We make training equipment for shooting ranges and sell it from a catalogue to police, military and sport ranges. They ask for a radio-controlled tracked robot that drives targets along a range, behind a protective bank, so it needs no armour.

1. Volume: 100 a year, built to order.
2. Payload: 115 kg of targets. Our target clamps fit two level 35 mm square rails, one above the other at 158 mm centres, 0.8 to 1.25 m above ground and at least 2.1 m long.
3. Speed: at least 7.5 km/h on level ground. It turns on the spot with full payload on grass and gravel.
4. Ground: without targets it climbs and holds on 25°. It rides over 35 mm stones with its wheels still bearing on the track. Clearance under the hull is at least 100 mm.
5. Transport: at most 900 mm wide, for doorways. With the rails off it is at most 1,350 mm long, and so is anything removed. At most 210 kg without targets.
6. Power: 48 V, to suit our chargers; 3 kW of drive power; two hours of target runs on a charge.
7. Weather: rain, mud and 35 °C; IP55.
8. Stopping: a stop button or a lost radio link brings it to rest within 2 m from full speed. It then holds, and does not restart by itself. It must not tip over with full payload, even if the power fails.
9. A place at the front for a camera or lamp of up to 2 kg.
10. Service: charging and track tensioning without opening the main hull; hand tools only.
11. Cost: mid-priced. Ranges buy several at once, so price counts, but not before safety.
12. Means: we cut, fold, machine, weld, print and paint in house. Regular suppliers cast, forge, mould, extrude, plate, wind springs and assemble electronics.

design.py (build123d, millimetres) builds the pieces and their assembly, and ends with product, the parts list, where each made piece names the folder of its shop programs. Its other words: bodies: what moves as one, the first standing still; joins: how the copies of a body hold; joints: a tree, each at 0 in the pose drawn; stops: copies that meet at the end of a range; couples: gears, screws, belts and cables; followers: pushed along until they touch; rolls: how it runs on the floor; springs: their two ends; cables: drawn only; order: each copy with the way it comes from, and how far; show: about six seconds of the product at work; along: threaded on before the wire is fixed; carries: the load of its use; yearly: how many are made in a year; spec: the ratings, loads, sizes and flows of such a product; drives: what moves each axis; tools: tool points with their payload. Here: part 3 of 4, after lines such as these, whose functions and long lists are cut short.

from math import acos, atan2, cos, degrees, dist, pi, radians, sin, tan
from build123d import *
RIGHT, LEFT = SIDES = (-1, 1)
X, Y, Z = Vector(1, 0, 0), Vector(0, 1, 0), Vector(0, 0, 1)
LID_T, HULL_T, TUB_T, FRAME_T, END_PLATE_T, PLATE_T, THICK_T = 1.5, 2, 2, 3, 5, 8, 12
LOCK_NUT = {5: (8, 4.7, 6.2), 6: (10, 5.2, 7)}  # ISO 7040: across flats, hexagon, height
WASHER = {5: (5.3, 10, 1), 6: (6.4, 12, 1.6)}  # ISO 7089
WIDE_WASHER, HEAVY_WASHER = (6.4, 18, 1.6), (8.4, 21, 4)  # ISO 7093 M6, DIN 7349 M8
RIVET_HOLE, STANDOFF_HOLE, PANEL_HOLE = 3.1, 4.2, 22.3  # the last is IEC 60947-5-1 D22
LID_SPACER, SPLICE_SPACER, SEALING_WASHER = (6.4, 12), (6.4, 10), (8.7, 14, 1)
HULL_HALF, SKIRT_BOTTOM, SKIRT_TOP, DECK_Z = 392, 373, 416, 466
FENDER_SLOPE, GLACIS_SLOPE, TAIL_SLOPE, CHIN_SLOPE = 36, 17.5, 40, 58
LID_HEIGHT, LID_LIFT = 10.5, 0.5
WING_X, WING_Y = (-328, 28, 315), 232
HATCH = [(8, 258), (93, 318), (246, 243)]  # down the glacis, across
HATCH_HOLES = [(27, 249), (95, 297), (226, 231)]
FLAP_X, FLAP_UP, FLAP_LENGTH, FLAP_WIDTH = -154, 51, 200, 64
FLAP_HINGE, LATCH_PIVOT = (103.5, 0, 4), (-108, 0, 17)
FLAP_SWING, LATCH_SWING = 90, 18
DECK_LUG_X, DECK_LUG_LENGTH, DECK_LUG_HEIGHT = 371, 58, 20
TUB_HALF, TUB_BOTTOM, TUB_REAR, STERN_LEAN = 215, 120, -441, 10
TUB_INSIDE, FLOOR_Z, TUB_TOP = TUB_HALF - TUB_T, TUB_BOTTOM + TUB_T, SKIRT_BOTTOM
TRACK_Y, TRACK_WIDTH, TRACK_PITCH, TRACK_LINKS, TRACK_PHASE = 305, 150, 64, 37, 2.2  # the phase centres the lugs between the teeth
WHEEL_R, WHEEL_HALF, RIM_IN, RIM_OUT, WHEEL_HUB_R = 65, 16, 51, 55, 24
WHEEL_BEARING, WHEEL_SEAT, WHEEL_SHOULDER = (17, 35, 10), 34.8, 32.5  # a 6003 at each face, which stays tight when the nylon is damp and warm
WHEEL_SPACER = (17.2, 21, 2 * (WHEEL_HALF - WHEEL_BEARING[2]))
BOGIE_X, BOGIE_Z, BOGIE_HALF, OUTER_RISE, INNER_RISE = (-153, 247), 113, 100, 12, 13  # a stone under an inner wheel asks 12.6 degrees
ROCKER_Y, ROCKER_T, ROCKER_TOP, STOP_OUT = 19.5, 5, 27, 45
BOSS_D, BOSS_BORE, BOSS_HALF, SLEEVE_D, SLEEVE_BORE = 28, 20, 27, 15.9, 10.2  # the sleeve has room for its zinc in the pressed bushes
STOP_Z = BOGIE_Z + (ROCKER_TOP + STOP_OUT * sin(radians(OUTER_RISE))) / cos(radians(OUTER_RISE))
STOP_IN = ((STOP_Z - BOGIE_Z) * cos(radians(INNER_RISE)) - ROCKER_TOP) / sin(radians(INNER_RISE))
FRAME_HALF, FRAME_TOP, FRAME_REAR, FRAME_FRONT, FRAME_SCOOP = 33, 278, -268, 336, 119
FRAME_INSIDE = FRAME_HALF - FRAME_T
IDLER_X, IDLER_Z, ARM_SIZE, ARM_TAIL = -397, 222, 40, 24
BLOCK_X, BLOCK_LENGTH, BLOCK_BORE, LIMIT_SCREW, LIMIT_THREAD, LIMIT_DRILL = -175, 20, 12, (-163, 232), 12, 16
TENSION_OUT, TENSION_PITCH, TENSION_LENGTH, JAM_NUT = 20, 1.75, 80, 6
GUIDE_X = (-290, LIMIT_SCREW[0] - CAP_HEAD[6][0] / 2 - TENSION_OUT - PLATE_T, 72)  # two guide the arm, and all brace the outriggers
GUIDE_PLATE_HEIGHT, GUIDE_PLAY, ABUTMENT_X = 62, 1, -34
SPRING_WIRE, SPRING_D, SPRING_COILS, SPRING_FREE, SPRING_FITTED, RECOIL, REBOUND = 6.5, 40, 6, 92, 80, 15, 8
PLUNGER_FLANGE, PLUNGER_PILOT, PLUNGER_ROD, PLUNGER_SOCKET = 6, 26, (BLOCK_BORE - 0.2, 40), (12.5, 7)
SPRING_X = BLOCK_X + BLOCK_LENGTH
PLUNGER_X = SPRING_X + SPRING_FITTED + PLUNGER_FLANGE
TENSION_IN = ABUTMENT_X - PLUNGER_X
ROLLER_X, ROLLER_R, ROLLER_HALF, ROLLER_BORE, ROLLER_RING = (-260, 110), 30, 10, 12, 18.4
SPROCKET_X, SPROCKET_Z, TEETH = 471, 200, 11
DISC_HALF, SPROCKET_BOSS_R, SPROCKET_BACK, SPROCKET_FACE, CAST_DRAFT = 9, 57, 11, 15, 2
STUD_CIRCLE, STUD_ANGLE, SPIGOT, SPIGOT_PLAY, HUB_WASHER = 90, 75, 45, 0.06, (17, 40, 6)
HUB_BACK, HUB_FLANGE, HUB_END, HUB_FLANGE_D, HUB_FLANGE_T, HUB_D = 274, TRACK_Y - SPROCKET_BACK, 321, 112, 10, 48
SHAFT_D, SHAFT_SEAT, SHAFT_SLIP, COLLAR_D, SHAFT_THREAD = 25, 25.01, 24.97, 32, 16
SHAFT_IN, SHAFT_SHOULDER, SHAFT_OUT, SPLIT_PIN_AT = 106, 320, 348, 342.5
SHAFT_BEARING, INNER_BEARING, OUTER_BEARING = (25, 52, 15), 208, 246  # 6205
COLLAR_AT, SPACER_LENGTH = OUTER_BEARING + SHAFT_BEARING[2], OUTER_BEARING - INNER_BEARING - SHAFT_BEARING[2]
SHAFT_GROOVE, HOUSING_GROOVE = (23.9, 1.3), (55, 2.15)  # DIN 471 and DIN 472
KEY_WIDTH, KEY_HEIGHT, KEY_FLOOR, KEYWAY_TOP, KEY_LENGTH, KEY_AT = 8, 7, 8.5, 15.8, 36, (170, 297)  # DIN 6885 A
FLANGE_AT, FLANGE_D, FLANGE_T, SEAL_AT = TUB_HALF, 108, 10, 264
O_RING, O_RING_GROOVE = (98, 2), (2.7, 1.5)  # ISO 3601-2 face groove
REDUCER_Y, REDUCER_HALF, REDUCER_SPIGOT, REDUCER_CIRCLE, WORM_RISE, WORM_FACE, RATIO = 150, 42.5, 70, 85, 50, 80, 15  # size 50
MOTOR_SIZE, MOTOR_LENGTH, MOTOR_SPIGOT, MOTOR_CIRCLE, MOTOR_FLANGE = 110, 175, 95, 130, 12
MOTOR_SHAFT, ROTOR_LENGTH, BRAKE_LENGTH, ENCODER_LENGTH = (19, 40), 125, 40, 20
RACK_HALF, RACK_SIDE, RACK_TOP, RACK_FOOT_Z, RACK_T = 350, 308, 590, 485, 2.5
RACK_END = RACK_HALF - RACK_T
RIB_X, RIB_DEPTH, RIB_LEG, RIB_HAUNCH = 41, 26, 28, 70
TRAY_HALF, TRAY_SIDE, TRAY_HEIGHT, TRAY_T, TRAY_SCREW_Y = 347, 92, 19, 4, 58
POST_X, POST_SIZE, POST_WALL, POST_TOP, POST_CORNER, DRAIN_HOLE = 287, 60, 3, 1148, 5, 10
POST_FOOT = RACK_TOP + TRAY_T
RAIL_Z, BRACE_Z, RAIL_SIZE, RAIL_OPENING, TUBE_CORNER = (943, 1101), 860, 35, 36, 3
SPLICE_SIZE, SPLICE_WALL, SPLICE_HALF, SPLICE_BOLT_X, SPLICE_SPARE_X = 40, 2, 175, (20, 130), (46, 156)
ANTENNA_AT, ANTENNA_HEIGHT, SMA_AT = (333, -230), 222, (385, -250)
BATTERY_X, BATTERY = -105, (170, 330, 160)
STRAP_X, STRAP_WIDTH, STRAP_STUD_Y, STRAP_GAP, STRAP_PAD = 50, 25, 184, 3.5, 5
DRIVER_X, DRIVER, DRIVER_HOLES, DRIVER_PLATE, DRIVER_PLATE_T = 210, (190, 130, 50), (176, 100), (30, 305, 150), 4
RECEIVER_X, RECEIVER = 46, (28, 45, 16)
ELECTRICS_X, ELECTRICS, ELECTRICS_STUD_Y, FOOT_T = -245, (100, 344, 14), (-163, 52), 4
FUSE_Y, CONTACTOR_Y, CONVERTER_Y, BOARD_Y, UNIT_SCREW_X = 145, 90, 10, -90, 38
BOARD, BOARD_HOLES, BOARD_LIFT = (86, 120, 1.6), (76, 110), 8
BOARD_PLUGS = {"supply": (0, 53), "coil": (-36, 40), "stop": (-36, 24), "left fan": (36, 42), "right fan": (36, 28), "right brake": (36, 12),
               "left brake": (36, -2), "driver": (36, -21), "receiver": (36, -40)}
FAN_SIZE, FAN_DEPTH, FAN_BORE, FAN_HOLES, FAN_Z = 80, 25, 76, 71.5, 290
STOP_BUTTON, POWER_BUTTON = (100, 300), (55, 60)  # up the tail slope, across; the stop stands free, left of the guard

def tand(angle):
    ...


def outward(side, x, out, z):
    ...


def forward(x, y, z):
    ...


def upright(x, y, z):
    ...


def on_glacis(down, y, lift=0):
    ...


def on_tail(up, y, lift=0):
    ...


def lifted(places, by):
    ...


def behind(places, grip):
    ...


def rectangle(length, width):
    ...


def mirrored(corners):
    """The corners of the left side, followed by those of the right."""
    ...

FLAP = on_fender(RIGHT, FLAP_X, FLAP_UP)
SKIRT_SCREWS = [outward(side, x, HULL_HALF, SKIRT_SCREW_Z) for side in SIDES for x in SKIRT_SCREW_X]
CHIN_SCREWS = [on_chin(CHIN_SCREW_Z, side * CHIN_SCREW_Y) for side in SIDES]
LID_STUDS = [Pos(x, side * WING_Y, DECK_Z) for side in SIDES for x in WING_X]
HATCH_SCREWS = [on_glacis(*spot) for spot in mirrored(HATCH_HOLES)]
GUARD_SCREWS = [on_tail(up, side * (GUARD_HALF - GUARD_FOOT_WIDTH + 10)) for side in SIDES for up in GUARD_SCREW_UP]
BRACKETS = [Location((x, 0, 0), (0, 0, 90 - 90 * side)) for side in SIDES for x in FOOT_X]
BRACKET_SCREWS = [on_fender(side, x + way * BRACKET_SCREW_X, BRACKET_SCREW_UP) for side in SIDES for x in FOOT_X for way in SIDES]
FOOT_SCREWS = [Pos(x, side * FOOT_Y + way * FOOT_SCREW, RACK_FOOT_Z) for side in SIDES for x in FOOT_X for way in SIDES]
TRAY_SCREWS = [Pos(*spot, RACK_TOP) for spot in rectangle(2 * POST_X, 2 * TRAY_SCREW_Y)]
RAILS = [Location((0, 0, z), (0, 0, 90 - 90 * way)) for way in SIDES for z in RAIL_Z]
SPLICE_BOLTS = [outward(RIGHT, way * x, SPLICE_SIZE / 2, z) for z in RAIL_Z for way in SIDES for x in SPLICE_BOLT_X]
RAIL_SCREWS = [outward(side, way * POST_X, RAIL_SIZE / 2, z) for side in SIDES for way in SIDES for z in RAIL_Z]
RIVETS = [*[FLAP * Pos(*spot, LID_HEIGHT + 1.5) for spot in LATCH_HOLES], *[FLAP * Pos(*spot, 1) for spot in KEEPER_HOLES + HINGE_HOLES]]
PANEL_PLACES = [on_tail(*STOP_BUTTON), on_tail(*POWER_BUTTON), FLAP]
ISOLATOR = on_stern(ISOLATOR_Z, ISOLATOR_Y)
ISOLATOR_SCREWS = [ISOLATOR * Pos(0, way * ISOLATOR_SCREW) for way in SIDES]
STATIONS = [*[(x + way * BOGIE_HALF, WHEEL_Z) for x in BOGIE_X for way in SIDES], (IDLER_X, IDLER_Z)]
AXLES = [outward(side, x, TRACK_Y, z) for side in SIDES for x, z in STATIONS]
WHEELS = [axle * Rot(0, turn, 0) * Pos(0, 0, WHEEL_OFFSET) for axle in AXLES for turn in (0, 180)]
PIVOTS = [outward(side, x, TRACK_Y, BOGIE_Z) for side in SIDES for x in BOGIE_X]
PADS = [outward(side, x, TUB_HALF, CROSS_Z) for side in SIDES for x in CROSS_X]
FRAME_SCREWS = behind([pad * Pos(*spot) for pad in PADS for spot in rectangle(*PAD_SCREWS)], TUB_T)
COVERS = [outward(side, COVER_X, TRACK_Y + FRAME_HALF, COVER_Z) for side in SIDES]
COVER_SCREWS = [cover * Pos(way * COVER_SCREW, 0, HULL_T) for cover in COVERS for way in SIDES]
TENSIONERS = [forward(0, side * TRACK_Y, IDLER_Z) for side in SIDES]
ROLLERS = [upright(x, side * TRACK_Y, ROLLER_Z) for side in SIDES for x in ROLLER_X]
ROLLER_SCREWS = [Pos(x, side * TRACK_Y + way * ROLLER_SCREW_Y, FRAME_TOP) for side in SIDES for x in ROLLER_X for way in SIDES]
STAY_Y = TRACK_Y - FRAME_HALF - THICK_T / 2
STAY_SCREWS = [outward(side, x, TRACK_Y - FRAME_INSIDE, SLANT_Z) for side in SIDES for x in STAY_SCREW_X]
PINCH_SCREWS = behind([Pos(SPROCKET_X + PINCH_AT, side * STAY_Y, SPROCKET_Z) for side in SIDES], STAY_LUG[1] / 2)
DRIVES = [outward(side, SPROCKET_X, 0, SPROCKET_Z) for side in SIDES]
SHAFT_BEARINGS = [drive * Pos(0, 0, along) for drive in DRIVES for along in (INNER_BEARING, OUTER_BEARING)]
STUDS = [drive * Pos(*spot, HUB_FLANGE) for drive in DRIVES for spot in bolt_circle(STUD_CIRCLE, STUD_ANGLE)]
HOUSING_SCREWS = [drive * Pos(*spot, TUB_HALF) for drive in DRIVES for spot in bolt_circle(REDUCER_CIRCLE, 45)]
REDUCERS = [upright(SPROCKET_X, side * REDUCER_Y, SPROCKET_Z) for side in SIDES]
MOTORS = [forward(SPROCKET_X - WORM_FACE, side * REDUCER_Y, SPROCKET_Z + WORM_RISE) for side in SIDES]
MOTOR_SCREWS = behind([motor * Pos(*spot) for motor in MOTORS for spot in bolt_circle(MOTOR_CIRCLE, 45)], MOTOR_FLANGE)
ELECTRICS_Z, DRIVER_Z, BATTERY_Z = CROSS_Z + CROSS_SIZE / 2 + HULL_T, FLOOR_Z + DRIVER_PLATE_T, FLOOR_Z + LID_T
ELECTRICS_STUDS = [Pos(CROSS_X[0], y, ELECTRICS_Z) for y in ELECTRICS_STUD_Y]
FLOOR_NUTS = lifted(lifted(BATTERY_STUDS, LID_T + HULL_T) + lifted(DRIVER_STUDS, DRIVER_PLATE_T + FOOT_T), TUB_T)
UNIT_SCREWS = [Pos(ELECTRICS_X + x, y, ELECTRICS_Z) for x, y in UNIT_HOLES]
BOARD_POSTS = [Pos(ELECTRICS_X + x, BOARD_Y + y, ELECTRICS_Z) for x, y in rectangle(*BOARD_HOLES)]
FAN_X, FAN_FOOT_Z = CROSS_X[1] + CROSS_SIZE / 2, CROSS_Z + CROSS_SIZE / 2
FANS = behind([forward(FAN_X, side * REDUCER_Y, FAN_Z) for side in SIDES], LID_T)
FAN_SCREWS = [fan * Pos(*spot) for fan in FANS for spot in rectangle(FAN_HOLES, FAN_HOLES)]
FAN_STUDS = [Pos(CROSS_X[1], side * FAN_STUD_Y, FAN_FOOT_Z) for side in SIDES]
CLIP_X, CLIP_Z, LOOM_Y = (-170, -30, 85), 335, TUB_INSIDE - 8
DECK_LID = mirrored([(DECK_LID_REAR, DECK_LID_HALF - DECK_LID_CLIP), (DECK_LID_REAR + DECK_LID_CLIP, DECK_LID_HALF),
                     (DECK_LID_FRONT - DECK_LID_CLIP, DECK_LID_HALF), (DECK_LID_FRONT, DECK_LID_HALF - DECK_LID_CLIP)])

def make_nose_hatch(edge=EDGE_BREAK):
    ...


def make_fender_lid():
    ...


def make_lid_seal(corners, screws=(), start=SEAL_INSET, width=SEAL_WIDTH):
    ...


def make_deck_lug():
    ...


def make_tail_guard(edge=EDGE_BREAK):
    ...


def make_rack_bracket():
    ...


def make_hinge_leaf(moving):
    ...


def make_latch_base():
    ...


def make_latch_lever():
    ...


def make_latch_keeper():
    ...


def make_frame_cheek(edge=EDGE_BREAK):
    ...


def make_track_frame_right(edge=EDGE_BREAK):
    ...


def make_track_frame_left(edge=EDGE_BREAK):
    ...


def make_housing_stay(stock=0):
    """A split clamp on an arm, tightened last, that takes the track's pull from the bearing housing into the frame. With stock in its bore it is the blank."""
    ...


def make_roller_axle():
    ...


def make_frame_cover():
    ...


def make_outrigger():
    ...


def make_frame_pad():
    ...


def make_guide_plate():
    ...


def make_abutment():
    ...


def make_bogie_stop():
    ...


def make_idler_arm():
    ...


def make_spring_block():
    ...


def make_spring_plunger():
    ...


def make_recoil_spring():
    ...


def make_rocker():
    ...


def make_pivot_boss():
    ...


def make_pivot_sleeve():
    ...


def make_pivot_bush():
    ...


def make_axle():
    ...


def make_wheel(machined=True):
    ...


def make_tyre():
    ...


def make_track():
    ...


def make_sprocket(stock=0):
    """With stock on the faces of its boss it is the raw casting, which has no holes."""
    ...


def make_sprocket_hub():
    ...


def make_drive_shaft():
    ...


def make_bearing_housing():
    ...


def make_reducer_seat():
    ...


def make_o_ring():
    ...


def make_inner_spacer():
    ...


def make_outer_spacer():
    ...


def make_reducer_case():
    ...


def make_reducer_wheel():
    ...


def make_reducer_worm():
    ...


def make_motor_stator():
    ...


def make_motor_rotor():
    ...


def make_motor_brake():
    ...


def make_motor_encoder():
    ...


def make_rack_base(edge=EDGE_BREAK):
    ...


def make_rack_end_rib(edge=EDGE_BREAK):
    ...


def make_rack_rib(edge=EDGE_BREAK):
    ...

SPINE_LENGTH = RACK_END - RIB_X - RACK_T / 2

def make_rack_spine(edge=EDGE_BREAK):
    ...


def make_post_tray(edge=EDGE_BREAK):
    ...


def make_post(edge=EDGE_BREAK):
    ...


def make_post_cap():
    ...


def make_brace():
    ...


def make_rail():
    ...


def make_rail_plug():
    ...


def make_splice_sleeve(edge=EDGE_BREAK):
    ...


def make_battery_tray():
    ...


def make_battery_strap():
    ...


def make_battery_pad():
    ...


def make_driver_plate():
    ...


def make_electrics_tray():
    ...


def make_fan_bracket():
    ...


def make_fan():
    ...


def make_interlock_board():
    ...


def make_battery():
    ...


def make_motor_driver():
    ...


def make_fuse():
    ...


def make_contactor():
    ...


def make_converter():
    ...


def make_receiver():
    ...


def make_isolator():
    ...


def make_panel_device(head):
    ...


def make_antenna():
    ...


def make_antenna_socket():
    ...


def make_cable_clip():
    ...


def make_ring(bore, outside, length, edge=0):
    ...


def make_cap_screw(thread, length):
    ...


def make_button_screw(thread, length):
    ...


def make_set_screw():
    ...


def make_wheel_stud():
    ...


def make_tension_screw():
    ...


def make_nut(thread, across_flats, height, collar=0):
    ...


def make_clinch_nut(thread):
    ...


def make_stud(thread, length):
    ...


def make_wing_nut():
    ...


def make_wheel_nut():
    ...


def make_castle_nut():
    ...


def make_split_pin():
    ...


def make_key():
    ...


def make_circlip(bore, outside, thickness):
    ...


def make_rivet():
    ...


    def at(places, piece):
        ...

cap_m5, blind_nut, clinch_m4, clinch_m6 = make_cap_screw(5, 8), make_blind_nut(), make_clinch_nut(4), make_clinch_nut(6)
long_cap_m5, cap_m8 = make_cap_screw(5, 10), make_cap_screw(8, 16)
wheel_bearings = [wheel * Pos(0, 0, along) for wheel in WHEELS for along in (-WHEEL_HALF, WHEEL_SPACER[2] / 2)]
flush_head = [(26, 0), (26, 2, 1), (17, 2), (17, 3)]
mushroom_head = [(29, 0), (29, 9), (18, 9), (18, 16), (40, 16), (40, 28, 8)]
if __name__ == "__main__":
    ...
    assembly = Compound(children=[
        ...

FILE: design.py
        Pos(DECK_LUG_X, 0, DECK_Z + LID_HEIGHT) * make_deck_lug(),  # Deck lug-1
        Pos(0, 0, DECK_Z) * make_lid_seal(DECK_LID, mirrored([(x, WING_Y) for x in WING_X])),  # Deck seal-1
        *at(lifted(LID_STUDS, -HULL_T), make_stud(5, 20)),  # Lid stud
        *at(lifted(LID_STUDS, LID_HEIGHT), make_wing_nut()),  # Wing nut
        *at(LID_STUDS + HATCH_SCREWS, make_ring(*LID_SPACER, LID_HEIGHT - LID_T)),  # Lid spacer
        on_glacis(0, 0) * make_nose_hatch(),  # Nose hatch-1
        on_glacis(0, 0) * make_lid_seal(mirrored(HATCH), mirrored(HATCH_HOLES)),  # Hatch seal-1
        *at(behind(HATCH_SCREWS, HULL_T), blind_nut),  # Hatch nut
        *at(lifted(HATCH_SCREWS, LID_HEIGHT), make_cap_screw(5, 16)),  # Hatch screw
        Location() * make_tail_guard(),  # Tail guard-1
        *at(behind(GUARD_SCREWS, HULL_T), blind_nut),  # Guard nut
        *at(lifted(GUARD_SCREWS, HULL_T), cap_m5),  # Guard screw
        FLAP * make_fender_lid(),  # Fender lid-1
        FLAP * make_lid_seal(rectangle(FLAP_LENGTH, FLAP_WIDTH), start=4, width=10),  # Fender seal-1
        FLAP * make_hinge_leaf(moving=False),  # Hinge base-1
        FLAP * make_hinge_leaf(moving=True),  # Hinge leaf-1
        FLAP * make_latch_base(),  # Latch base-1
        FLAP * make_latch_lever(),  # Latch lever-1
        FLAP * make_latch_keeper(),  # Latch keeper-1
        *at(RIVETS, make_rivet()),  # Rivet

        Pos(0, -TRACK_Y) * make_track_frame_right(),  # Track frame right-1
        Pos(0, TRACK_Y) * make_track_frame_left(),  # Track frame left-1
        *at([upright(0, side * (TRACK_Y - FRAME_HALF + FRAME_T / 2), 0) for side in SIDES], make_frame_cheek()),  # Frame cheek
        *at([upright(SPROCKET_X, side * STAY_Y, SPROCKET_Z) for side in SIDES], make_housing_stay()),  # Housing stay
        *at(STAY_SCREWS, make_ring(*HEAVY_WASHER)),  # Stay washer
        *at(lifted(STAY_SCREWS, HEAVY_WASHER[2]), make_cap_screw(8, 20)),  # Stay screw
        *at(PINCH_SCREWS, make_cap_screw(6, 35)),  # Pinch screw
        *at(PADS, make_frame_pad()),  # Frame pad
        *at(lifted(PADS, PLATE_T), make_outrigger()),  # Outrigger
        *at(lifted(FRAME_SCREWS, END_PLATE_T), make_ring(*SEALING_WASHER)),  # Frame washer
        *at(lifted(FRAME_SCREWS, END_PLATE_T + SEALING_WASHER[2]), cap_m8),  # Frame screw
        *at([place * Pos(0, 0, x) for place in TENSIONERS for x in GUIDE_X], make_guide_plate()),  # Guide plate
        *at(lifted(TENSIONERS, ABUTMENT_X), make_abutment()),  # Abutment
        *at([Pos(x + way * (STOP_OUT - STOP_IN) / 2, side * TRACK_Y, STOP_Z) for side in SIDES for way, x in zip(SIDES, BOGIE_X)], make_bogie_stop()),  # Bogie stop
        *at(COVERS, make_frame_cover()),  # Frame cover
        *at(behind(COVER_SCREWS, HULL_T + FRAME_T), clinch_m4),  # Cover nut
        *at(COVER_SCREWS, make_cap_screw(4, 8)),  # Cover screw
        *at(lifted(ROLLERS, -ROLLER_HALF), make_ring(ROLLER_RING + 0.1, 2 * ROLLER_R, 2 * ROLLER_HALF, edge=1.5)),  # Carrier roller
        *at(lifted(ROLLERS, -ROLLER_HALF), make_ring(ROLLER_BORE, ROLLER_RING, 2 * ROLLER_HALF)),  # Roller ring
        *at(ROLLERS, make_roller_axle()),  # Roller axle
        *at(ROLLER_SCREWS, make_button_screw(4, 8)),  # Roller screw
        *at([Pos(IDLER_X, side * TRACK_Y, IDLER_Z) for side in SIDES], make_idler_arm()),  # Idler arm
        *at(lifted(TENSIONERS, BLOCK_X), make_spring_block()),  # Spring block
        *at([outward(side, LIMIT_SCREW[0], TRACK_Y + ARM_SIZE / 2, LIMIT_SCREW[1]) for side in SIDES], make_cap_screw(6, 10)),  # Limit screw
        *at(lifted(TENSIONERS, SPRING_X), make_recoil_spring()),  # Recoil spring
        *at(lifted(TENSIONERS, PLUNGER_X), make_spring_plunger()),  # Spring plunger
        *at(lifted(TENSIONERS, PLUNGER_X - PLUNGER_SOCKET[1] + TENSION_LENGTH), make_tension_screw()),  # Tension screw
        *at(lifted(TENSIONERS, ABUTMENT_X + THICK_T), make_nut(12, 18, JAM_NUT)),  # Jam nut
        *at([upright(*pivot.position) * Pos(0, 0, way * ROCKER_Y) for pivot in PIVOTS for way in SIDES], make_rocker()),  # Rocker
        *at(lifted(PIVOTS, -BOSS_HALF), make_pivot_boss()),  # Pivot boss
        *at([pivot * Rot(0, turn, 0) * Pos(0, 0, BOSS_HALF) for pivot in PIVOTS for turn in (0, 180)], make_pivot_bush()),  # Pivot bush
        *at(lifted(PIVOTS, -FRAME_INSIDE), make_pivot_sleeve()),  # Pivot sleeve
        *at(lifted(PIVOTS, FRAME_HALF), make_cap_screw(10, 80)),  # Pivot screw
        *at(behind(PIVOTS, FRAME_HALF), make_nut(10, 16, 8.4, 11.4)),  # Pivot nut
        *at(AXLES, make_axle()),  # Axle
        *at(WHEELS, make_wheel()),  # Wheel
        *at(WHEELS, make_tyre()),  # Tyre
        *at(wheel_bearings, make_ring(WHEEL_BEARING[0], 22.8, WHEEL_BEARING[2])),  # Wheel bearing inner
        *at(wheel_bearings, make_ring(22.9, *WHEEL_BEARING[1:], edge=0.3)),  # Wheel bearing outer
        *at(lifted(WHEELS, -WHEEL_SPACER[2] / 2), make_ring(*WHEEL_SPACER)),  # Wheel spacer
        *at(lifted(WHEELS, WHEEL_HALF), make_ring(*HEAVY_WASHER)),  # Axle washer
        *at(lifted(WHEELS, WHEEL_HALF + HEAVY_WASHER[2]), cap_m8),  # Axle screw
        *at([upright(0, side * TRACK_Y, 0) for side in SIDES], make_track()),  # Track

        *at(lifted(DRIVES, TRACK_Y), make_sprocket()),  # Sprocket
        *at(DRIVES, make_sprocket_hub()),  # Sprocket hub
        *at(behind(STUDS, HUB_FLANGE_T), make_wheel_stud()),  # Hub stud
        *at(lifted(STUDS, SPROCKET_BACK + SPROCKET_FACE), make_wheel_nut()),  # Sprocket nut

        *at(lifted(DRIVES, HUB_END), make_ring(*HUB_WASHER)),  # Hub washer
        *at(lifted(DRIVES, HUB_END + HUB_WASHER[2]), make_castle_nut()),  # Castle nut
        *at(lifted(DRIVES, SPLIT_PIN_AT), make_split_pin()),  # Split pin
        *at(DRIVES, make_drive_shaft()),  # Drive shaft
        *at([drive * Pos(0, 0, along) for drive in DRIVES for along in KEY_AT], make_key()),  # Key
        *at(SHAFT_BEARINGS, make_ring(SHAFT_BEARING[0], 33.6, SHAFT_BEARING[2])),  # Shaft bearing inner
        *at(SHAFT_BEARINGS, make_ring(33.7, *SHAFT_BEARING[1:], edge=0.3)),  # Shaft bearing outer
        *at(lifted(DRIVES, OUTER_BEARING - SPACER_LENGTH), make_inner_spacer()),  # Inner spacer
        *at(lifted(DRIVES, OUTER_BEARING - SPACER_LENGTH), make_outer_spacer()),  # Outer spacer
        *at(lifted(DRIVES, INNER_BEARING - 1.2), make_circlip(SHAFT_GROOVE[0], 30, 1.2)),  # Shaft circlip
        *at(lifted(DRIVES, COLLAR_AT), make_circlip(46, HOUSING_GROOVE[0], 2)),  # Housing circlip
        *at(lifted(DRIVES, SEAL_AT), make_ring(COLLAR_D, SHAFT_BEARING[1], 7, edge=0.5)),  # Shaft seal
        *at(DRIVES, make_bearing_housing()),  # Bearing housing
        *at(lifted(DRIVES, FLANGE_AT + O_RING_GROOVE[1] - O_RING[1] / 2), make_o_ring()),  # Housing seal
        *at(lifted(HOUSING_SCREWS, FLANGE_T), make_ring(*SEALING_WASHER)),  # Housing washer
        *at(lifted(HOUSING_SCREWS, FLANGE_T + SEALING_WASHER[2]), make_cap_screw(8, 45)),  # Housing screw
        *at(lifted(DRIVES, REDUCER_Y + REDUCER_HALF), make_reducer_seat()),  # Reducer seat
        *at(REDUCERS, make_reducer_case()),  # Reducer case
        *at(REDUCERS, make_reducer_wheel()),  # Reducer wheel
        *at(MOTORS, make_reducer_worm()),  # Reducer worm
        *at(MOTORS, make_motor_stator()),  # Motor stator
        *at(MOTORS, make_motor_rotor()),  # Motor rotor
        *at(lifted(MOTORS, -MOTOR_LENGTH), make_motor_brake()),  # Motor brake
        *at(lifted(MOTORS, -MOTOR_LENGTH - BRAKE_LENGTH), make_motor_encoder()),  # Motor encoder
        *at(MOTOR_SCREWS, make_cap_screw(8, 25)),  # Motor screw

        *at(BRACKETS, make_rack_bracket()),  # Rack bracket
        *at(behind(BRACKET_SCREWS, HULL_T), blind_nut),  # Bracket nut
        *at(lifted(BRACKET_SCREWS, HULL_T), make_ring(*WASHER[5])),  # Bracket washer
        *at(lifted(BRACKET_SCREWS, HULL_T + WASHER[5][2]), long_cap_m5),  # Bracket screw
        Location() * make_rack_base(),  # Rack base-1
        *at([forward(way * (RACK_END + RACK_T / 2), 0, 0) for way in SIDES], make_rack_end_rib()),  # Rack end rib
        *at([forward(way * RIB_X, 0, 0) for way in SIDES], make_rack_rib()),  # Rack rib
        *at([Pos(way * (RACK_END - SPINE_LENGTH / 2), 0, RACK_TOP - RACK_T) for way in SIDES], make_rack_spine()),  # Rack spine
        *at(behind(FOOT_SCREWS, HULL_T), clinch_m6),  # Foot nut
        *at(lifted(FOOT_SCREWS, RACK_T), make_ring(*WASHER[6])),  # Foot washer
        *at(lifted(FOOT_SCREWS, RACK_T + WASHER[6][2]), make_cap_screw(6, 12)),  # Foot screw
        Pos(0, 0, RACK_TOP) * make_post_tray(),  # Post tray-1
        *at(behind(TRAY_SCREWS, RACK_T), make_clinch_nut(8)),  # Tray nut
        *at(lifted(TRAY_SCREWS, TRAY_T), make_cap_screw(8, 12)),  # Tray screw
        *at([Pos(way * POST_X, 0, POST_FOOT) for way in SIDES], make_post()),  # Post
        *at([Pos(way * POST_X, 0, POST_TOP - HULL_T) for way in SIDES], make_post_cap()),  # Post cap
        forward(0, 0, BRACE_Z) * make_brace(),  # Brace-1
        *at(RAILS, make_rail()),  # Rail
        *at(RAILS, make_rail_plug()),  # Rail plug
        *at([Pos(0, 0, z) for z in RAIL_Z], make_splice_sleeve()),  # Splice sleeve
        *at(lifted(SPLICE_BOLTS, -SPLICE_SIZE), make_ring(*SPLICE_SPACER, SPLICE_SIZE)),  # Splice spacer
        *at(SPLICE_BOLTS + behind(SPLICE_BOLTS, SPLICE_SIZE), make_ring(*WIDE_WASHER)),  # Splice washer
        *at(lifted(SPLICE_BOLTS, WIDE_WASHER[2]), make_cap_screw(6, 55)),  # Splice screw
        *at(behind(SPLICE_BOLTS, SPLICE_SIZE + WIDE_WASHER[2]), make_nut(6, *LOCK_NUT[6])),  # Splice nut
        *at(behind(lifted(RAIL_SCREWS, (POST_SIZE - RAIL_SIZE) / 2), POST_WALL), clinch_m6),  # Post nut
        *at(RAIL_SCREWS, make_set_screw()),  # Rail screw

        Pos(BATTERY_X, 0, FLOOR_Z) * make_battery_tray(),  # Battery tray-1
        Pos(BATTERY_X, 0, BATTERY_Z) * make_battery(),  # Battery-1
        *at([Pos(BATTERY_X + way * STRAP_X, 0, BATTERY_Z) for way in SIDES], make_battery_strap()),  # Battery strap
        *at([Pos(BATTERY_X + way * STRAP_X, 0, BATTERY_Z) for way in SIDES], make_battery_pad()),  # Battery pad
        Pos(DRIVER_X, 0, FLOOR_Z) * make_driver_plate(),  # Driver plate-1
        Pos(DRIVER_X, 0, DRIVER_Z) * make_motor_driver(),  # Motor driver-1
        Pos(RECEIVER_X, 0, DRIVER_Z) * make_receiver(),  # Receiver-1
        *at(FLOOR_NUTS, make_nut(5, *LOCK_NUT[5])),  # Floor nut
        Pos(ELECTRICS_X, 0, ELECTRICS_Z) * make_electrics_tray(),  # Electrics tray-1
        *at(lifted(ELECTRICS_STUDS, -HULL_T) + FAN_STUDS, make_stud(5, 10)),  # Electrics stud
        *at(ELECTRICS_STUDS + lifted(FAN_STUDS, LID_T), make_nut(5, *LOCK_NUT[5])),  # Electrics nut
        Location() * make_fan_bracket(),  # Fan bracket-1
        *at(FANS, make_fan()),  # Fan
        *at(behind(FAN_SCREWS, LID_T), clinch_m4),  # Fan nut
        *at(lifted(FAN_SCREWS, FAN_DEPTH), make_cap_screw(4, 30)),  # Fan screw
        Pos(ELECTRICS_X, FUSE_Y, ELECTRICS_Z) * make_fuse(),  # Fuse-1
        Pos(ELECTRICS_X, CONTACTOR_Y, ELECTRICS_Z) * make_contactor(),  # Contactor-1
        Pos(ELECTRICS_X, CONVERTER_Y, ELECTRICS_Z) * make_converter(),  # Converter-1
        *at(behind(UNIT_SCREWS, HULL_T), clinch_m4),  # Unit nut
        *at(lifted(UNIT_SCREWS, FOOT_T), make_cap_screw(4, 10)),  # Unit screw
        Pos(ELECTRICS_X, BOARD_Y, ELECTRICS_Z + BOARD_LIFT) * make_interlock_board(),  # Interlock board-1
        *at(lifted(BOARD_POSTS, -HULL_T), make_ring(3, STANDOFF_HOLE, BOARD_LIFT + HULL_T)),  # Standoff
        *at(lifted(BOARD_POSTS, BOARD_LIFT + BOARD[2]), make_cap_screw(3, 8)),  # Board screw
        ISOLATOR * make_isolator(),  # Isolator-1
        *at(behind(ISOLATOR_SCREWS, TUB_T), blind_nut),  # Isolator nut
        *at(lifted(ISOLATOR_SCREWS, FOOT_T), make_cap_screw(5, 10)),  # Isolator screw
        PANEL_PLACES[0] * make_panel_device(mushroom_head),  # Stop button-1
        PANEL_PLACES[1] * make_panel_device(flush_head),  # Power button-1
        PANEL_PLACES[2] * make_panel_device([(28, 0), (28, 2), (24, 2), (24, 7, 1)]),  # Charging socket-1
        *at(behind(PANEL_PLACES, HULL_T), make_nut(22, 25, 3)),  # Panel nut
        Pos(*ANTENNA_AT, RACK_TOP) * make_antenna(),  # Antenna-1
        Pos(*SMA_AT, DECK_Z) * make_antenna_socket(),  # Antenna socket-1
        Location((*SMA_AT, DECK_Z - HULL_T), (180, 0, 0)) * make_nut(6.35, 8, 2),  # Antenna nut-1
        *at(behind([outward(side, x, TUB_HALF, CLIP_Z) for side in SIDES for x in CLIP_X], TUB_T), make_cable_clip()),  # Cable clip
    ])


# Bodies, joins and order of assembly


def each(name, count):
    return [f"{name}-{k + 1}" for k in range(count)]


def share(name, index, count=1):
    """The copies that belong to one of several like groups."""
    return [f"{name}-{index * count + k + 1}" for k in range(count)]


def one_of(index, *names):
    return [f"{name}-{index + 1}" for name in names]


def joined(how, copies, *others):
    return [[copy, other, how] for copy in copies for other in others]


def put(copies, way=None, travel=40):
    copies = [copies] if isinstance(copies, str) else copies
    return {"put": copies} if way is None else {"put": copies, "from": tuple(way), "travel": travel}


def put_each(name, places, travel=40, first=0):
    """Copies that each come in along their own axis; those with the same direction go in together."""
    ways = {}
    for k, place in enumerate(places):
        ways.setdefault(tuple(round(v, 6) + 0 for v in Plane(place).z_dir), []).append(f"{name}-{first + k + 1}")
    return [put(copies, way, travel) for way, copies in ways.items()]


def group(name, *steps):
    return {"group": name, "steps": list(steps)}


def joint(name, kind, on, place, axis, **more):
    return {"name": name, "type": kind, "on": on, "moves": name, "at": tuple(place.position), "axis": tuple(axis), **more}


SIDE_NAMES = ("right", "left")
STATION_NAMES = ("wheel 1", "wheel 2", "wheel 3", "wheel 4", "idler")
FLAP_UPWARD, GLACIS_UPWARD, TAIL_UPWARD = (Plane(place).z_dir for place in (FLAP, on_glacis(0, 0), on_tail(0, 0)))
bodies, joins, joints, stops, couples, followers, springs, drives, running_gear = {"hull": ["Tub-1"]}, [], [], [], [], [], [], [], []

for s, (side, hand) in enumerate(zip(SIDES, SIDE_NAMES)):
    out, frame, cheek = Y * side, f"Track frame {hand}-1", f"Frame cheek-{s + 1}"
    track, sprocket, hub, shaft, housing, seal, case, worm, worm_wheel, stator, rotor = one_of(
        s, "Track", "Sprocket", "Sprocket hub", "Drive shaft", "Bearing housing", "Shaft seal", "Reducer case", "Reducer worm", "Reducer wheel",
        "Motor stator", "Motor rotor")
    arm, spring_block, spring, plunger, tension_screw, jam_nut, abutment, limit_screw = one_of(
        s, "Idler arm", "Spring block", "Recoil spring", "Spring plunger", "Tension screw", "Jam nut", "Abutment", "Limit screw")
    inner_rings, outer_rings, keys, cover_nuts, pads, outriggers, bogie_stops = (
        share(name, s, 2) for name in ("Shaft bearing inner", "Shaft bearing outer", "Key", "Cover nut", "Frame pad", "Outrigger", "Bogie stop"))
    axles, guides, stay = share("Axle", s, len(STATIONS)), share("Guide plate", s, len(GUIDE_X)), f"Housing stay-{s + 1}"

    # Drive
    bodies[f"{hand} sprocket"] = [sprocket, hub, shaft, worm_wheel, *inner_rings, *keys, *share("Hub stud", s, 4), *share("Sprocket nut", s, 4),
                                  *one_of(s, "Hub washer", "Castle nut", "Split pin", "Inner spacer", "Shaft circlip")]
    bodies[f"{hand} rotor"] = [rotor, worm]
    joints += [joint(f"{hand} sprocket", "hinge", "hull", DRIVES[s] * Pos(0, 0, OUTER_BEARING), Y), joint(f"{hand} rotor", "hinge", "hull", MOTORS[s], X)]
    couples.append({"follows": f"{hand} rotor", "drive": f"{hand} sprocket", "ratio": RATIO, "between": [worm, worm_wheel], "unit": True})
    # 4.8 Nm x 15 x 0.85 gives the rated torque and the driver's 75 A the peak; 200 rpm is 8.4 km/h
    drives.append({"joint": f"{hand} sprocket", "by": [stator, rotor], "rated": 60, "peak": 125, "speed": 3000 * 6 / RATIO, "brake": True})
    joins += joined("press", inner_rings, shaft) + joined("press", share("Hub stud", s, 4), hub) + [[seal, housing, "press"], [stay, housing, "clamp"]]
    # Housing flange, tub wall, seat and reducer are clamped metal to metal, with the wall's paint masked there
    # Stay and cheek grip on bare blasted steel, with the paint masked between them and under the washers and the screws at 33 Nm
    running_gear += [
        group(f"{hand} cartridge", put(shaft), put([inner_rings[1], outer_rings[1]], -out, 170), put(one_of(s, "Inner spacer", "Outer spacer"), -out, 150),
              put([inner_rings[0], outer_rings[0]], -out, 130), put(one_of(s, "Shaft circlip"), -out, 110), put(housing, -out, 180),
              put(one_of(s, "Housing circlip"), out, 100), put(seal, out, 100), put(keys, Z, 10), put(one_of(s, "Housing seal"), -out, 120)),
        put(one_of(s, "Reducer seat"), -out), put(f"@{hand} cartridge", out, 130), put([case, worm, worm_wheel], -out, 100),
        put(share("Housing washer", s, 4), out, 60), put(share("Housing screw", s, 4), out, 60),
        {"put": [stator, rotor, *one_of(s, "Motor brake", "Motor encoder")], "path": [(-45, 0, 0), (0, -side * 20, 50), (-95, 0, 0), (0, 0, 200)]},
        put(share("Motor screw", s, 4), -X, 230)]

    # Track frame and tensioner
    bodies[f"{hand} tension screw"] = [tension_screw]
    bodies[f"{hand} tension"] = [arm, spring_block, limit_screw, axles[4], spring]
    bodies[f"{hand} recoil"] = [plunger]
    turns = 360 / TENSION_PITCH
    joints += [joint(f"{hand} tension screw", "screw", "hull", TENSIONERS[s] * Pos(0, 0, ABUTMENT_X), X, pitch=TENSION_PITCH,
                     range=[-TENSION_OUT * turns, TENSION_IN * turns]),
               joint(f"{hand} tension", "slide", "hull", TENSIONERS[s] * Pos(0, 0, GUIDE_X[0]), X, range=[-TENSION_OUT, TENSION_IN]),
               joint(f"{hand} recoil", "slide", f"{hand} tension", TENSIONERS[s] * Pos(0, 0, SPRING_X), -X, range=[-REBOUND, RECOIL])]
    followers.append({"joint": f"{hand} tension", "between": [plunger, tension_screw], "toward": 1})
    spring_ends = [(x, side * TRACK_Y, IDLER_Z) for x in (SPRING_X, SPRING_X + SPRING_FITTED)]
    springs.append({"copy": spring, "from": [f"{hand} tension", spring_ends[0]], "to": [f"{hand} recoil", spring_ends[1]]})
    stops += [{"joint": f"{hand} tension", "at": -TENSION_OUT, "between": [limit_screw, guides[1]]},
              {"joint": f"{hand} tension", "at": TENSION_IN, "between": [plunger, abutment]},
              {"joint": f"{hand} recoil", "at": RECOIL, "between": [plunger, spring_block]}]
    joins += joined("weld", [*guides, *bogie_stops, abutment], frame, cheek) + joined("weld", [frame, *outriggers], cheek)
    joins += joined("weld", [spring_block, axles[4]], arm) + [[pad, outrigger, "weld"] for pad, outrigger in zip(pads, outriggers)]
    joins += joined("press", cover_nuts, frame)
    frame_steps = [put(frame), put(cover_nuts, -out), put([*guides, abutment], -Z, 170), put(bogie_stops, -Z, 70), put(cheek, -out), put(outriggers, -out), put(pads, -out)]

    # Carrier rollers
    for r, end in enumerate(("rear", "front")):
        name, k = f"{hand} {end} roller", 2 * s + r
        roller, ring, roller_axle = one_of(k, "Carrier roller", "Roller ring", "Roller axle")
        bodies[name] = [roller]
        joints.append(joint(name, "hinge", "hull", ROLLERS[k], Y))
        couples.append({"follows": name, "drive": f"{hand} sprocket", "between": [roller, sprocket], "belt": track})
        running_gear.append(group(name, put(roller_axle), put([ring, roller], out)))
        frame_steps += [{"put": [f"@{name}"], "path": [(11, 0, 0), (0, 0, -180)]}, put(share("Roller screw", k, 2), Z)]

    # Tensioner, fitted after the rollers
    running_gear += [group(f"{hand} arm", put(arm), put(spring_block, X), put(axles[4], out, 100), put(spring, X), put(plunger, X, 120)),
                     group(f"{hand} adjuster", put(tension_screw), put(jam_nut, -X, 70))]
    frame_steps += [put(f"@{hand} arm", -X, 260), put(limit_screw, out), {"put": [f"@{hand} adjuster"], "path": [(56, 0, 0), (0, 0, -80)]},
                    put(one_of(s, "Frame cover"), out), put(share("Cover screw", s, 2), out)]

    # Bogies
    for b, end in enumerate(("rear", "front")):
        name, k = f"{hand} {end} bogie", 2 * s + b
        boss, sleeve, pivot_screw, pivot_nut = one_of(k, "Pivot boss", "Pivot sleeve", "Pivot screw", "Pivot nut")
        rockers, bushes, bogie_axles = share("Rocker", k, 2), share("Pivot bush", k, 2), axles[2 * b : 2 * b + 2]
        bodies[name] = [*rockers, boss, *bushes, *bogie_axles]
        swing = [-OUTER_RISE, INNER_RISE] if b else [-INNER_RISE, OUTER_RISE]  # a positive turn about Y lifts the rear wheel
        joints.append(joint(name, "hinge", "hull", PIVOTS[k], Y, range=swing, holds_by="load"))
        stops += [{"joint": name, "at": turn, "between": [rockers[0], bogie_stops[b]]} for turn in swing]
        joins += joined("weld", [boss, *bogie_axles], *rockers) + joined("press", bushes, boss)
        running_gear.append(group(name, put(rockers), put([boss, *bogie_axles], out, 100), put(bushes[0], out), put(bushes[1], -out), put(sleeve, out, 70)))
        frame_steps += [put(f"@{name}", -Z, 80), put(pivot_screw, out, 90), put(pivot_nut, -out)]

    # Wheels and idlers
    for w, station in enumerate(STATION_NAMES):
        carrier = f"{hand} {('rear bogie', 'front bogie', 'tension')[w // 2]}"
        for d, (row, way) in enumerate((("outer", out), ("inner", -out))):
            name, k = f"{hand} {row} {station}", 2 * (s * len(STATIONS) + w) + d
            wheel, tyre, spacer, washer, axle_screw = one_of(k, "Wheel", "Tyre", "Wheel spacer", "Axle washer", "Axle screw")
            inners, outers = share("Wheel bearing inner", k, 2), share("Wheel bearing outer", k, 2)
            bodies[name] = [wheel, tyre, *outers]
            bodies[carrier] += [*inners, spacer, washer, axle_screw]
            joints.append(joint(name, "hinge", carrier, WHEELS[k], Y))
            couples.append({"follows": name, "drive": f"{hand} sprocket", "between": [tyre, sprocket], "belt": track})
            joins += [[tyre, wheel, "overmould"], *joined("press", outers, wheel), *joined("press", inners, axles[w])]
            vulcanise = {"put": [tyre], "in_place": "poured"}  # the rubber is injected round the primed wheel and cured in the mould
            running_gear.append(group(name, put(wheel), vulcanise, put([inners[0], outers[0]], -way), put(spacer, way), put([inners[1], outers[1]], way)))
            frame_steps += [put(f"@{name}", way), put(washer, way), put(axle_screw, way)]

    running_gear += [
        put(stay, out, 100), group(f"{hand} track frame", *frame_steps), put(f"@{hand} track frame", out, 180),
        put(share("Frame washer", s, 8), -out, 20), put(share("Frame screw", s, 8), -out, 20),
        put(share("Stay washer", s, 2), out, 20), put(share("Stay screw", s, 2), out, 80), put(one_of(s, "Pinch screw"), -Z),
        group(f"{hand} hub", put(hub), put(share("Hub stud", s, 4), -out, 60)), put(f"@{hand} hub", out, 90),
        put(one_of(s, "Hub washer"), out), put(one_of(s, "Castle nut"), out), put(one_of(s, "Split pin"), X * -side, 30),
        put(sprocket, out, 90), put(share("Sprocket nut", s, 4), out),
        {"put": [track], "in_place": "wound"}]  # the track is endless: it is bent over the wheels from the side, with the sprocket, the idler screwed in

bodies["fender lid"] = ["Fender lid-1", "Fender seal-1", "Hinge leaf-1", "Latch base-1", *share("Rivet", 0, 2)]
bodies["latch"] = ["Latch lever-1"]  # lever and hook of the over-centre latch move as one piece
joints += [joint("fender lid", "hinge", "hull", FLAP * Pos(FLAP_HINGE), Plane(FLAP).y_dir, range=[0, FLAP_SWING], after={"latch": LATCH_SWING}, holds_by="hand"),
           joint("latch", "hinge", "fender lid", FLAP * Pos(LATCH_PIVOT), -Plane(FLAP).y_dir, range=[0, LATCH_SWING], holds_by=["Latch lever-1", "Latch base-1"])]

SHELVES = ["Fender shelf right-1", "Fender shelf left-1"]
# Welds are MIG: tight along the seams of tub and hull and round the end plates, stitched elsewhere, and ground flush on the idler arm; their beads are left off
# A screw without a lock nut or split pin goes in with threadlocker; it is not listed as a join
joins += [
    *joined("weld", ["Bow plate-1", "Stern plate-1", *SHELVES, *each("End plate", 4)], "Tub-1"),
    *[[plate, member, "weld"] for plate, member in zip(each("End plate", 4), 2 * each("Cross member", 2))],
    *[[stud, member, "weld"] for k, member in enumerate(each("Cross member", 2)) for stud in share("Electrics stud", k, 2)],  # stud welded
    *joined("weld", ["Bow plate-1", *each("Deck beam", 3)], *SHELVES),
    *[[prop, beam, "weld"] for k, beam in enumerate(each("Deck beam", 3)) for prop in share("Deck prop", k, 2)],
    *[[gusset, shelf, "weld"] for gusset, shelf in zip(each("Nose gusset", 2), SHELVES)],
    *joined("weld", ["Hull deck-1", "Nose lug-1"], "Hull nose-1"),
    ["Deck lug-1", "Deck lid-1", "weld"], ["Hinge leaf-1", "Fender lid-1", "weld"],
    *joined("weld", each("Rack end rib", 2) + each("Rack rib", 2) + each("Rack spine", 2), "Rack base-1"),
    *joined("weld", each("Post", 2), "Post tray-1", "Brace-1"),
    *[[cap, post, "weld"] for cap, post in zip(each("Post cap", 2), each("Post", 2))],
    *joined("press", each("Floor stud", 8), "Tub-1"),  # self-clinching parts are drawn without the groove that the sheet flows into
    *joined("press", share("Skirt nut", 0, 5), SHELVES[0]),
    *joined("press", share("Skirt nut", 1, 5), SHELVES[1]),
    *joined("press", each("Isolator nut", 2), "Stern plate-1"),
    *joined("press", each("Chin nut", 2), "Bow plate-1"),
    *joined("press", each("Fan nut", 8), "Fan bracket-1"),
    *joined("crimp", each("Lug nut", 4), "Nose lug-1"),
    *joined("press", each("Lid stud", 6) + each("Bracket nut", 12) + each("Guard nut", 4), "Hull deck-1"),
    *joined("press", each("Hatch nut", 6), "Hull nose-1"),
    *[[nut, bracket, "press"] for k, bracket in enumerate(each("Rack bracket", 6)) for nut in share("Foot nut", k, 2)],
    *joined("press", each("Tray nut", 4), "Rack base-1"),
    *[[nut, post, "press"] for k, post in enumerate(2 * each("Post", 2)) for nut in share("Post nut", k, 2)],
    *[[plug, rail, "press"] for plug, rail in zip(each("Rail plug", 4), each("Rail", 4))],  # the plugs grip by ribs, which are left off
    *joined("press", each("Unit nut", 6) + each("Standoff", 4), "Electrics tray-1"),
    ["Deck seal-1", "Deck lid-1", "glue"], ["Hatch seal-1", "Nose hatch-1", "glue"], ["Fender seal-1", "Fender lid-1", "glue"],
    *joined("glue", share("Lid spacer", 0, 6), "Deck lid-1"), *joined("glue", share("Lid spacer", 1, 6), "Nose hatch-1"),
    *[[pad, strap, "glue"] for pad, strap in zip(each("Battery pad", 2), each("Battery strap", 2))],
    *joined("glue", ["Hem bead-1"], "Hull deck-1", "Hull nose-1", *SHELVES),
    ["Receiver-1", "Driver plate-1", "glue"], *joined("glue", each("Cable clip", 6), "Tub-1"),
    ["Antenna-1", "Rack base-1", "magnet"],
]

order = [
    put("Tub-1"), put(each("Floor stud", 8), -Z), *put_each("End plate", behind(PADS, 0)), put(each("Cross member", 2), Z, 200),
    put(each("Electrics stud", 4), Z), group("bow", put("Bow plate-1"), *put_each("Chin nut", behind(CHIN_SCREWS, 0))), put("@bow", X, 60),
    group("stern", put("Stern plate-1"), *put_each("Isolator nut", behind(ISOLATOR_SCREWS, 0))), put("@stern", -X),
    group("right shelf", put(SHELVES[0]), put(share("Skirt nut", 0, 5), Y), put("Nose gusset-1", -Z)), put("@right shelf", Z, 100),
    group("left shelf", put(SHELVES[1]), put(share("Skirt nut", 1, 5), -Y), put("Nose gusset-2", -Z)), put("@left shelf", Z, 100),
    put(each("Deck beam", 3), Z), put(each("Deck prop", 6), Z), put("Breather-1", -Z), put("Breather nut-1", Z),
    *running_gear,
    {"put": ["Driver plate-1"], "path": [(0, 0, 20), (90, 0, 0), (0, 0, 120), (-102, 0, 0), (0, 0, 200)]},
    {"put": ["Motor driver-1"], "path": [(0, 0, 130), (-40, 0, 0), (0, 0, 200)]}, put("Receiver-1", Z),
    group("electrics", put("Electrics tray-1"), put(each("Unit nut", 6) + each("Standoff", 4), -Z), put(["Fuse-1", "Contactor-1", "Converter-1", "Interlock board-1"], Z),
          put(each("Unit screw", 6) + each("Board screw", 4), Z)),
    put("@electrics", Z, 300), put(share("Electrics nut", 0, 2), Z, 100), put("Battery tray-1", Z, 300), put("Battery-1", Z, 300),
    *[step for k in (1, 2) for step in (group(f"strap {k}", put(f"Battery strap-{k}"), put(f"Battery pad-{k}", -Z, 180)), put(f"@strap {k}", Z, 300))],
    {"put": each("Floor nut", 8), "path": [(0, 0, 220), (-20, 0, 0), (0, 0, 80)]},
    *put_each("Isolator", [ISOLATOR], 60), *put_each("Isolator screw", ISOLATOR_SCREWS), put(share("Cable clip", 0, 3), Y), put(share("Cable clip", 1, 3), -Y),
    group("fans", put("Fan bracket-1"), put(each("Fan nut", 8), X), put(each("Fan", 2), -X), put(each("Fan screw", 8), -X)),
    put("@fans", Z, 200), put(share("Electrics nut", 1, 2), Z, 100),
    group("fender lid", put("Fender lid-1"), put(["Hinge leaf-1", "Hinge base-1"], X), put("Fender seal-1", -FLAP_UPWARD)),
    group("upper hull", put("Hull deck-1"), put(each("Lid stud", 6), -Z), *put_each("Bracket nut", behind(BRACKET_SCREWS, 0)),
          *put_each("Guard nut", behind(GUARD_SCREWS, 0)), put("Hull nose-1", X), *put_each("Hatch nut", behind(HATCH_SCREWS, 0)),
          put("Nose lug-1", Z), put(each("Lug nut", 4), Z),
          put(["Stop button-1", "Power button-1"], TAIL_UPWARD), put("Charging socket-1", FLAP_UPWARD), *put_each("Panel nut", behind(PANEL_PLACES, 0)),
          put("@fender lid", FLAP_UPWARD), put("Latch keeper-1", FLAP_UPWARD), put(["Latch base-1", "Latch lever-1"], Plane(FLAP).y_dir),
          put(each("Rivet", 6), FLAP_UPWARD), put("Antenna socket-1", Z), put("Antenna nut-1", -Z),
          put("Tail guard-1", TAIL_UPWARD, 80), *put_each("Guard screw", GUARD_SCREWS, 20)),
    put("@upper hull", X.rotate(Axis.Y, -CHIN_SLOPE), 150), *put_each("Skirt screw", SKIRT_SCREWS),
    *put_each("Chin washer", CHIN_SCREWS), *put_each("Chin screw", CHIN_SCREWS),
    {"put": ["Hem bead-1"], "in_place": "poured"},  # it is gunned in from below
    group("deck lid", put("Deck lid-1"), put("Deck lug-1", Z), put(share("Lid spacer", 0, 6), -Z), put("Deck seal-1", -Z)),
    put("@deck lid", Z), put(each("Wing nut", 6), Z),
    group("nose hatch", put("Nose hatch-1"), put(share("Lid spacer", 1, 6), -GLACIS_UPWARD), put("Hatch seal-1", -GLACIS_UPWARD)),
    put("@nose hatch", GLACIS_UPWARD), *put_each("Hatch screw", HATCH_SCREWS),
    *[step for k, bracket in enumerate(each("Rack bracket", 6))
      for step in (group(f"bracket {k + 1}", put(bracket), put(share("Foot nut", k, 2), -Z)), put(f"@bracket {k + 1}", Z, 80))],
    *put_each("Bracket washer", BRACKET_SCREWS), *put_each("Bracket screw", BRACKET_SCREWS),
    group("rack base", put("Rack base-1"), put(each("Tray nut", 4), -Z), put(each("Rack rib", 2), -Z, 120), put(each("Rack spine", 2), -Z, 120),
          put("Rack end rib-1", -X), put("Rack end rib-2", X)),
    put("@rack base", Z, 60), put(each("Foot washer", 12), Z), put(each("Foot screw", 12), Z),
    group("mast", put("Post tray-1"), put(each("Post", 2), Z),
          *[{"put": share("Post nut", s, 4), "path": [(0, -side * 25, 0), (50, 0, 0)]} for s, side in enumerate(SIDES)],
          put("Brace-1", Y, 60), put(each("Post cap", 2), Z)),
    put("@mast", Z), put(each("Tray screw", 4), Z),
    put(each("Splice sleeve", 2), Y, 60), put(share("Rail", 0, 2), -X, 330), put(share("Rail", 1, 2), X, 330),
    put(share("Rail plug", 0, 2), -X), put(share("Rail plug", 1, 2), X), put(each("Splice spacer", 8), -Y, 60),
    put(share("Splice washer", 0, 8), -Y), put(each("Splice screw", 8), -Y, 60), put(share("Splice washer", 1, 8), Y), put(each("Splice nut", 8), Y),
    *put_each("Rail screw", RAIL_SCREWS), put("Antenna-1", Z),
]


def cable(diameter, colour, *corners):
    """A lead along straight runs, bent at each corner with a radius of three and a half diameters."""
    points = [Vector(corner) for corner in corners]
    ways = [(b - a).normalized() for a, b in zip(points, points[1:])]
    through = [(points[0], ways[0])]
    for point, before, after in zip(points[1:], ways, ways[1:]):
        reach = 3.5 * diameter * tand(before.get_angle(after) / 2)
        through += [(point - before * reach, before), (point + after * reach, after)]
    return {"d": diameter, "finish": f"{colour} rubber", "through": [["hull", tuple(point), tuple(way)] for point, way in [*through, (points[-1], ways[-1])]]}


def over(point, z):
    return point[0], point[1], z


def back_of(place, *depths, across=0):
    return [(place * Pos(0, across, -depth)).position for depth in depths]


def arch(start, end, z):
    return [start, over(start, z), over(end, z), end]


def along_wall(side, from_x, z, end):
    """Through the clips on one tub wall, then across and down to a plug."""
    return [(from_x, side * LOOM_Y, z), (end[0], side * LOOM_Y, z), over(end, z), end]


def on_tray(x, y, height):
    return ELECTRICS_X + x, y, ELECTRICS_Z + height


def on_driver(x, y):
    return DRIVER_X + x, y, DRIVER_Z + DRIVER[2]


def on_receiver(x, y):
    return RECEIVER_X + x, y, DRIVER_Z + RECEIVER[2]


def by_battery(x, y):
    return BATTERY_X + x, y, BATTERY_Z + BATTERY[2] + 7


def by_motor(side, x, out):
    return DRIVER_X + x, side * (REDUCER_Y + out), SPROCKET_Z + WORM_RISE + MOTOR_SIZE / 2 + 7


def on_fan(side):
    return FAN_X - 8, side * REDUCER_Y, FAN_Z + FAN_SIZE / 2


def to_board(start, plug):
    return [start, over(start, LOOM_Z[plug]), *along_wall(RIGHT, start[0], LOOM_Z[plug], PLUG[plug])]


LOOM_Z = {name: CLIP_Z + 5 * k for k, name in enumerate(("antenna", "receiver", "driver", "left brake", "right brake", "right fan", "left fan"), -3)}
PLUG = {name: on_tray(x, BOARD_Y + y, BOARD_LIFT + BOARD[2]) for name, (x, y) in BOARD_PLUGS.items()}
FUSE_IN, FUSE_OUT, CONTACT_IN, CONTACT_OUT = on_tray(15, FUSE_Y, 30), on_tray(-15, FUSE_Y, 30), on_tray(-12, CONTACTOR_Y, 60), on_tray(12, CONTACTOR_Y, 60)
CONVERTER_PLUS, CONVERTER_REMOTE, CONVERTER_MINUS = (on_tray(x, CONVERTER_Y + 24, 32) for x in (-13, 0, 13))
FUSE_LEAD_Z, BUTTON_LEAD_Z, UNDER_DECK_Z = 326, 350, back_of(FLAP, 55)[0].Z
STOP_LEAD = back_of(PANEL_PLACES[0], 30, 55)

#   48 V, 72 A rated, 150 A for 10 s, 100 A fuse: battery - fuse - isolator - contactor - driver - battery, in 16 mm2.
#     The charging socket goes to the battery's own port, 10 A.
#   24 V, 3 A: converter, fed behind the isolator and started by the power button - interlock board.
#   5 V, 0.5 A: regulator on the interlock board - receiver. The driver feeds the Hall sensors and encoders.
# Loads and inputs:
#   each motor: one channel of the driver (75 A), 3 x 6 mm2; its Hall sensors, encoder and thermistor: that channel's inputs, one screened lead.
#     The driver ramps every change of speed at 2 m/s2, and lowers the current of a motor that passes 100 C.
#   driver's enable input: interlock board, behind the stop button, the latch relay and the enable relay in series; without it the driver ramps to rest in 1.2 s.
#     After a stop or a lost link the latch stays open until the operator switches the radio's enable off; the failsafe's own pulse does not reset it.
#   contactor coil (0.2 A): the board's delay relay, which opens 1.9 s after the enable.
#   each brake (0.7 A): the board's brake relay, behind the delay relay; the driver closes it only while both motors are under its control.
#   each fan (0.1 A): the board's 24 V. It blows a drive's heat round the sealed hull, whose walls give it off.
#   receiver: stick channels to the driver, enable channel to the interlock board, antenna through the deck socket.
# Plugs on the interlock board, of which none fits another kind's socket: supply JST VH; contactor, receiver and driver JST XH of 2, 3 and 4 pins;
#   fans JST PH; brakes Micro-Fit; stop button Mini-Fit Jr.
cables = [
    cable(8, "red", by_battery(-8, 124), by_battery(-8, 165), over(FUSE_IN, FUSE_LEAD_Z), FUSE_IN),
    cable(8, "red", FUSE_OUT, over(FUSE_OUT, FUSE_LEAD_Z), *back_of(ISOLATOR, 84, 50, across=11)),
    cable(8, "red", *back_of(ISOLATOR, 50, 84, across=-11), over(CONTACT_IN, 343), CONTACT_IN),
    cable(8, "red", CONTACT_OUT, over(CONTACT_OUT, CLIP_Z + 2), *along_wall(LEFT, CONTACT_OUT[0], CLIP_Z + 2, on_driver(-67, 20))),
    cable(8, "black", by_battery(8, 124), by_battery(8, 175), *along_wall(LEFT, -62, CLIP_Z - 10, on_driver(-67, 42))),
    *[cable(12, "orange", by_motor(side, 67, -20), by_motor(side, 67, -110), on_driver(67, side * 40)) for side in SIDES],
    *[cable(6, "grey", by_motor(side, 47, -20), by_motor(side, 47, -110), on_driver(47, side * 40)) for side in SIDES],
    cable(4, "black", by_motor(RIGHT, 84, 20), by_motor(RIGHT, 84, 40), *along_wall(RIGHT, 270, LOOM_Z["right brake"], PLUG["right brake"])),
    cable(4, "black", by_motor(LEFT, 84, -20), by_motor(LEFT, 84, -45), *[over(by_motor(side, 84, -80), LOOM_Z["left brake"]) for side in (LEFT, RIGHT)],
          *along_wall(RIGHT, 200, LOOM_Z["left brake"], PLUG["left brake"])),
    cable(4, "yellow", *to_board(on_driver(-67, -42), "driver")),
    *[cable(3, "black", *to_board(on_fan(side), f"{hand} fan")) for side, hand in zip(SIDES, SIDE_NAMES)],
    cable(2.5, "red", on_tray(-18, CONTACTOR_Y, 57), on_tray(-38, CONTACTOR_Y, 57), on_tray(-38, CONVERTER_Y + 24, 57), over(CONVERTER_PLUS, ELECTRICS_Z + 57), CONVERTER_PLUS),
    cable(2.5, "black", by_battery(-18, 90), by_battery(-26, 90), over(CONVERTER_MINUS, FUSE_LEAD_Z), CONVERTER_MINUS),
    cable(4, "black", *arch(on_tray(17, CONVERTER_Y - 24, 32), PLUG["supply"], ELECTRICS_Z + 56)),
    cable(4, "black", *arch(on_tray(0, CONTACTOR_Y - 18, 56), PLUG["coil"], ELECTRICS_Z + 86)),
    cable(4, "yellow", *STOP_LEAD, STOP_LEAD[1] - Y * STOP_BUTTON[1], (STOP_LEAD[1].X, PLUG["stop"][1], BUTTON_LEAD_Z), over(PLUG["stop"], BUTTON_LEAD_Z), PLUG["stop"]),
    cable(4, "black", *back_of(PANEL_PLACES[1], 30, 60), over(CONVERTER_REMOTE, BUTTON_LEAD_Z), CONVERTER_REMOTE),
    cable(5, "black", *back_of(FLAP, 30, 55), (FLAP_X, -160, UNDER_DECK_Z), by_battery(0, -160), by_battery(0, -112)),
    cable(4, "grey", *to_board(on_receiver(-4, -14), "receiver")),
    cable(4, "grey", *arch(on_receiver(-4, 14), on_driver(-67, -20), 194)),
    cable(3, "black", (*SMA_AT, DECK_Z - 10), (*SMA_AT, 430), (SMA_AT[0], -190, 430), (SMA_AT[0], -190, 345), *along_wall(RIGHT, 340, LOOM_Z["antenna"], on_receiver(8, -4))),
    {"d": 3, "finish": "black rubber", "through": [  # the antenna's lead, with its spare loop
        ["hull", (ANTENNA_AT[0] + 11, ANTENNA_AT[1] - 7, RACK_TOP + 7), (3, -2, 0)], ["hull", (386, -274, 548), (0, -1, -5)], ["hull", (350, -266, 495), (-6, 1, 0)],
        ["hull", (316, -248, 518), (0, 1, 3)], ["hull", (352, -228, 540), (1, 0, 0)], ["hull", (391, -244, 508), (0, -1, -3)], ["hull", (*SMA_AT, DECK_Z + 14), (0, 0, -1)]]},
]

TAN, GREEN, ZINC, BLACK = "#d2bf8e paint", "#2f6e5e paint", "zinc steel", "blackened steel"
STEEL, STRONG_STEEL, THIN_STEEL = "mild steel S235", "structural steel S355", "steel DC01"
BAR_STEEL, ALUMINIUM = "free-cutting steel 11SMnPb30", "aluminium 6061-T6"


def thread(diameter, pitch, start, end, male=False):
    return {"male": male, "d": diameter, "pitch": pitch, "from": tuple(start), "to": tuple(end)}


def made(material, finish, *names):
    return {name: {"folder": name.lower().replace(" ", "_"), "material": material, "finish": finish} for name in names}


def standard(size, finish, *names):
    return {name: {"bought": size, "finish": finish} for name in names}


def bought(what, material, finish, grams=None, **more):
    return {"bought": what, "material": material, "finish": finish, **({"grams": grams} if grams else {}), **more}


REDUCER = "worm gearbox reducer NMRV050, 15:1, hollow shaft 25, input 19"
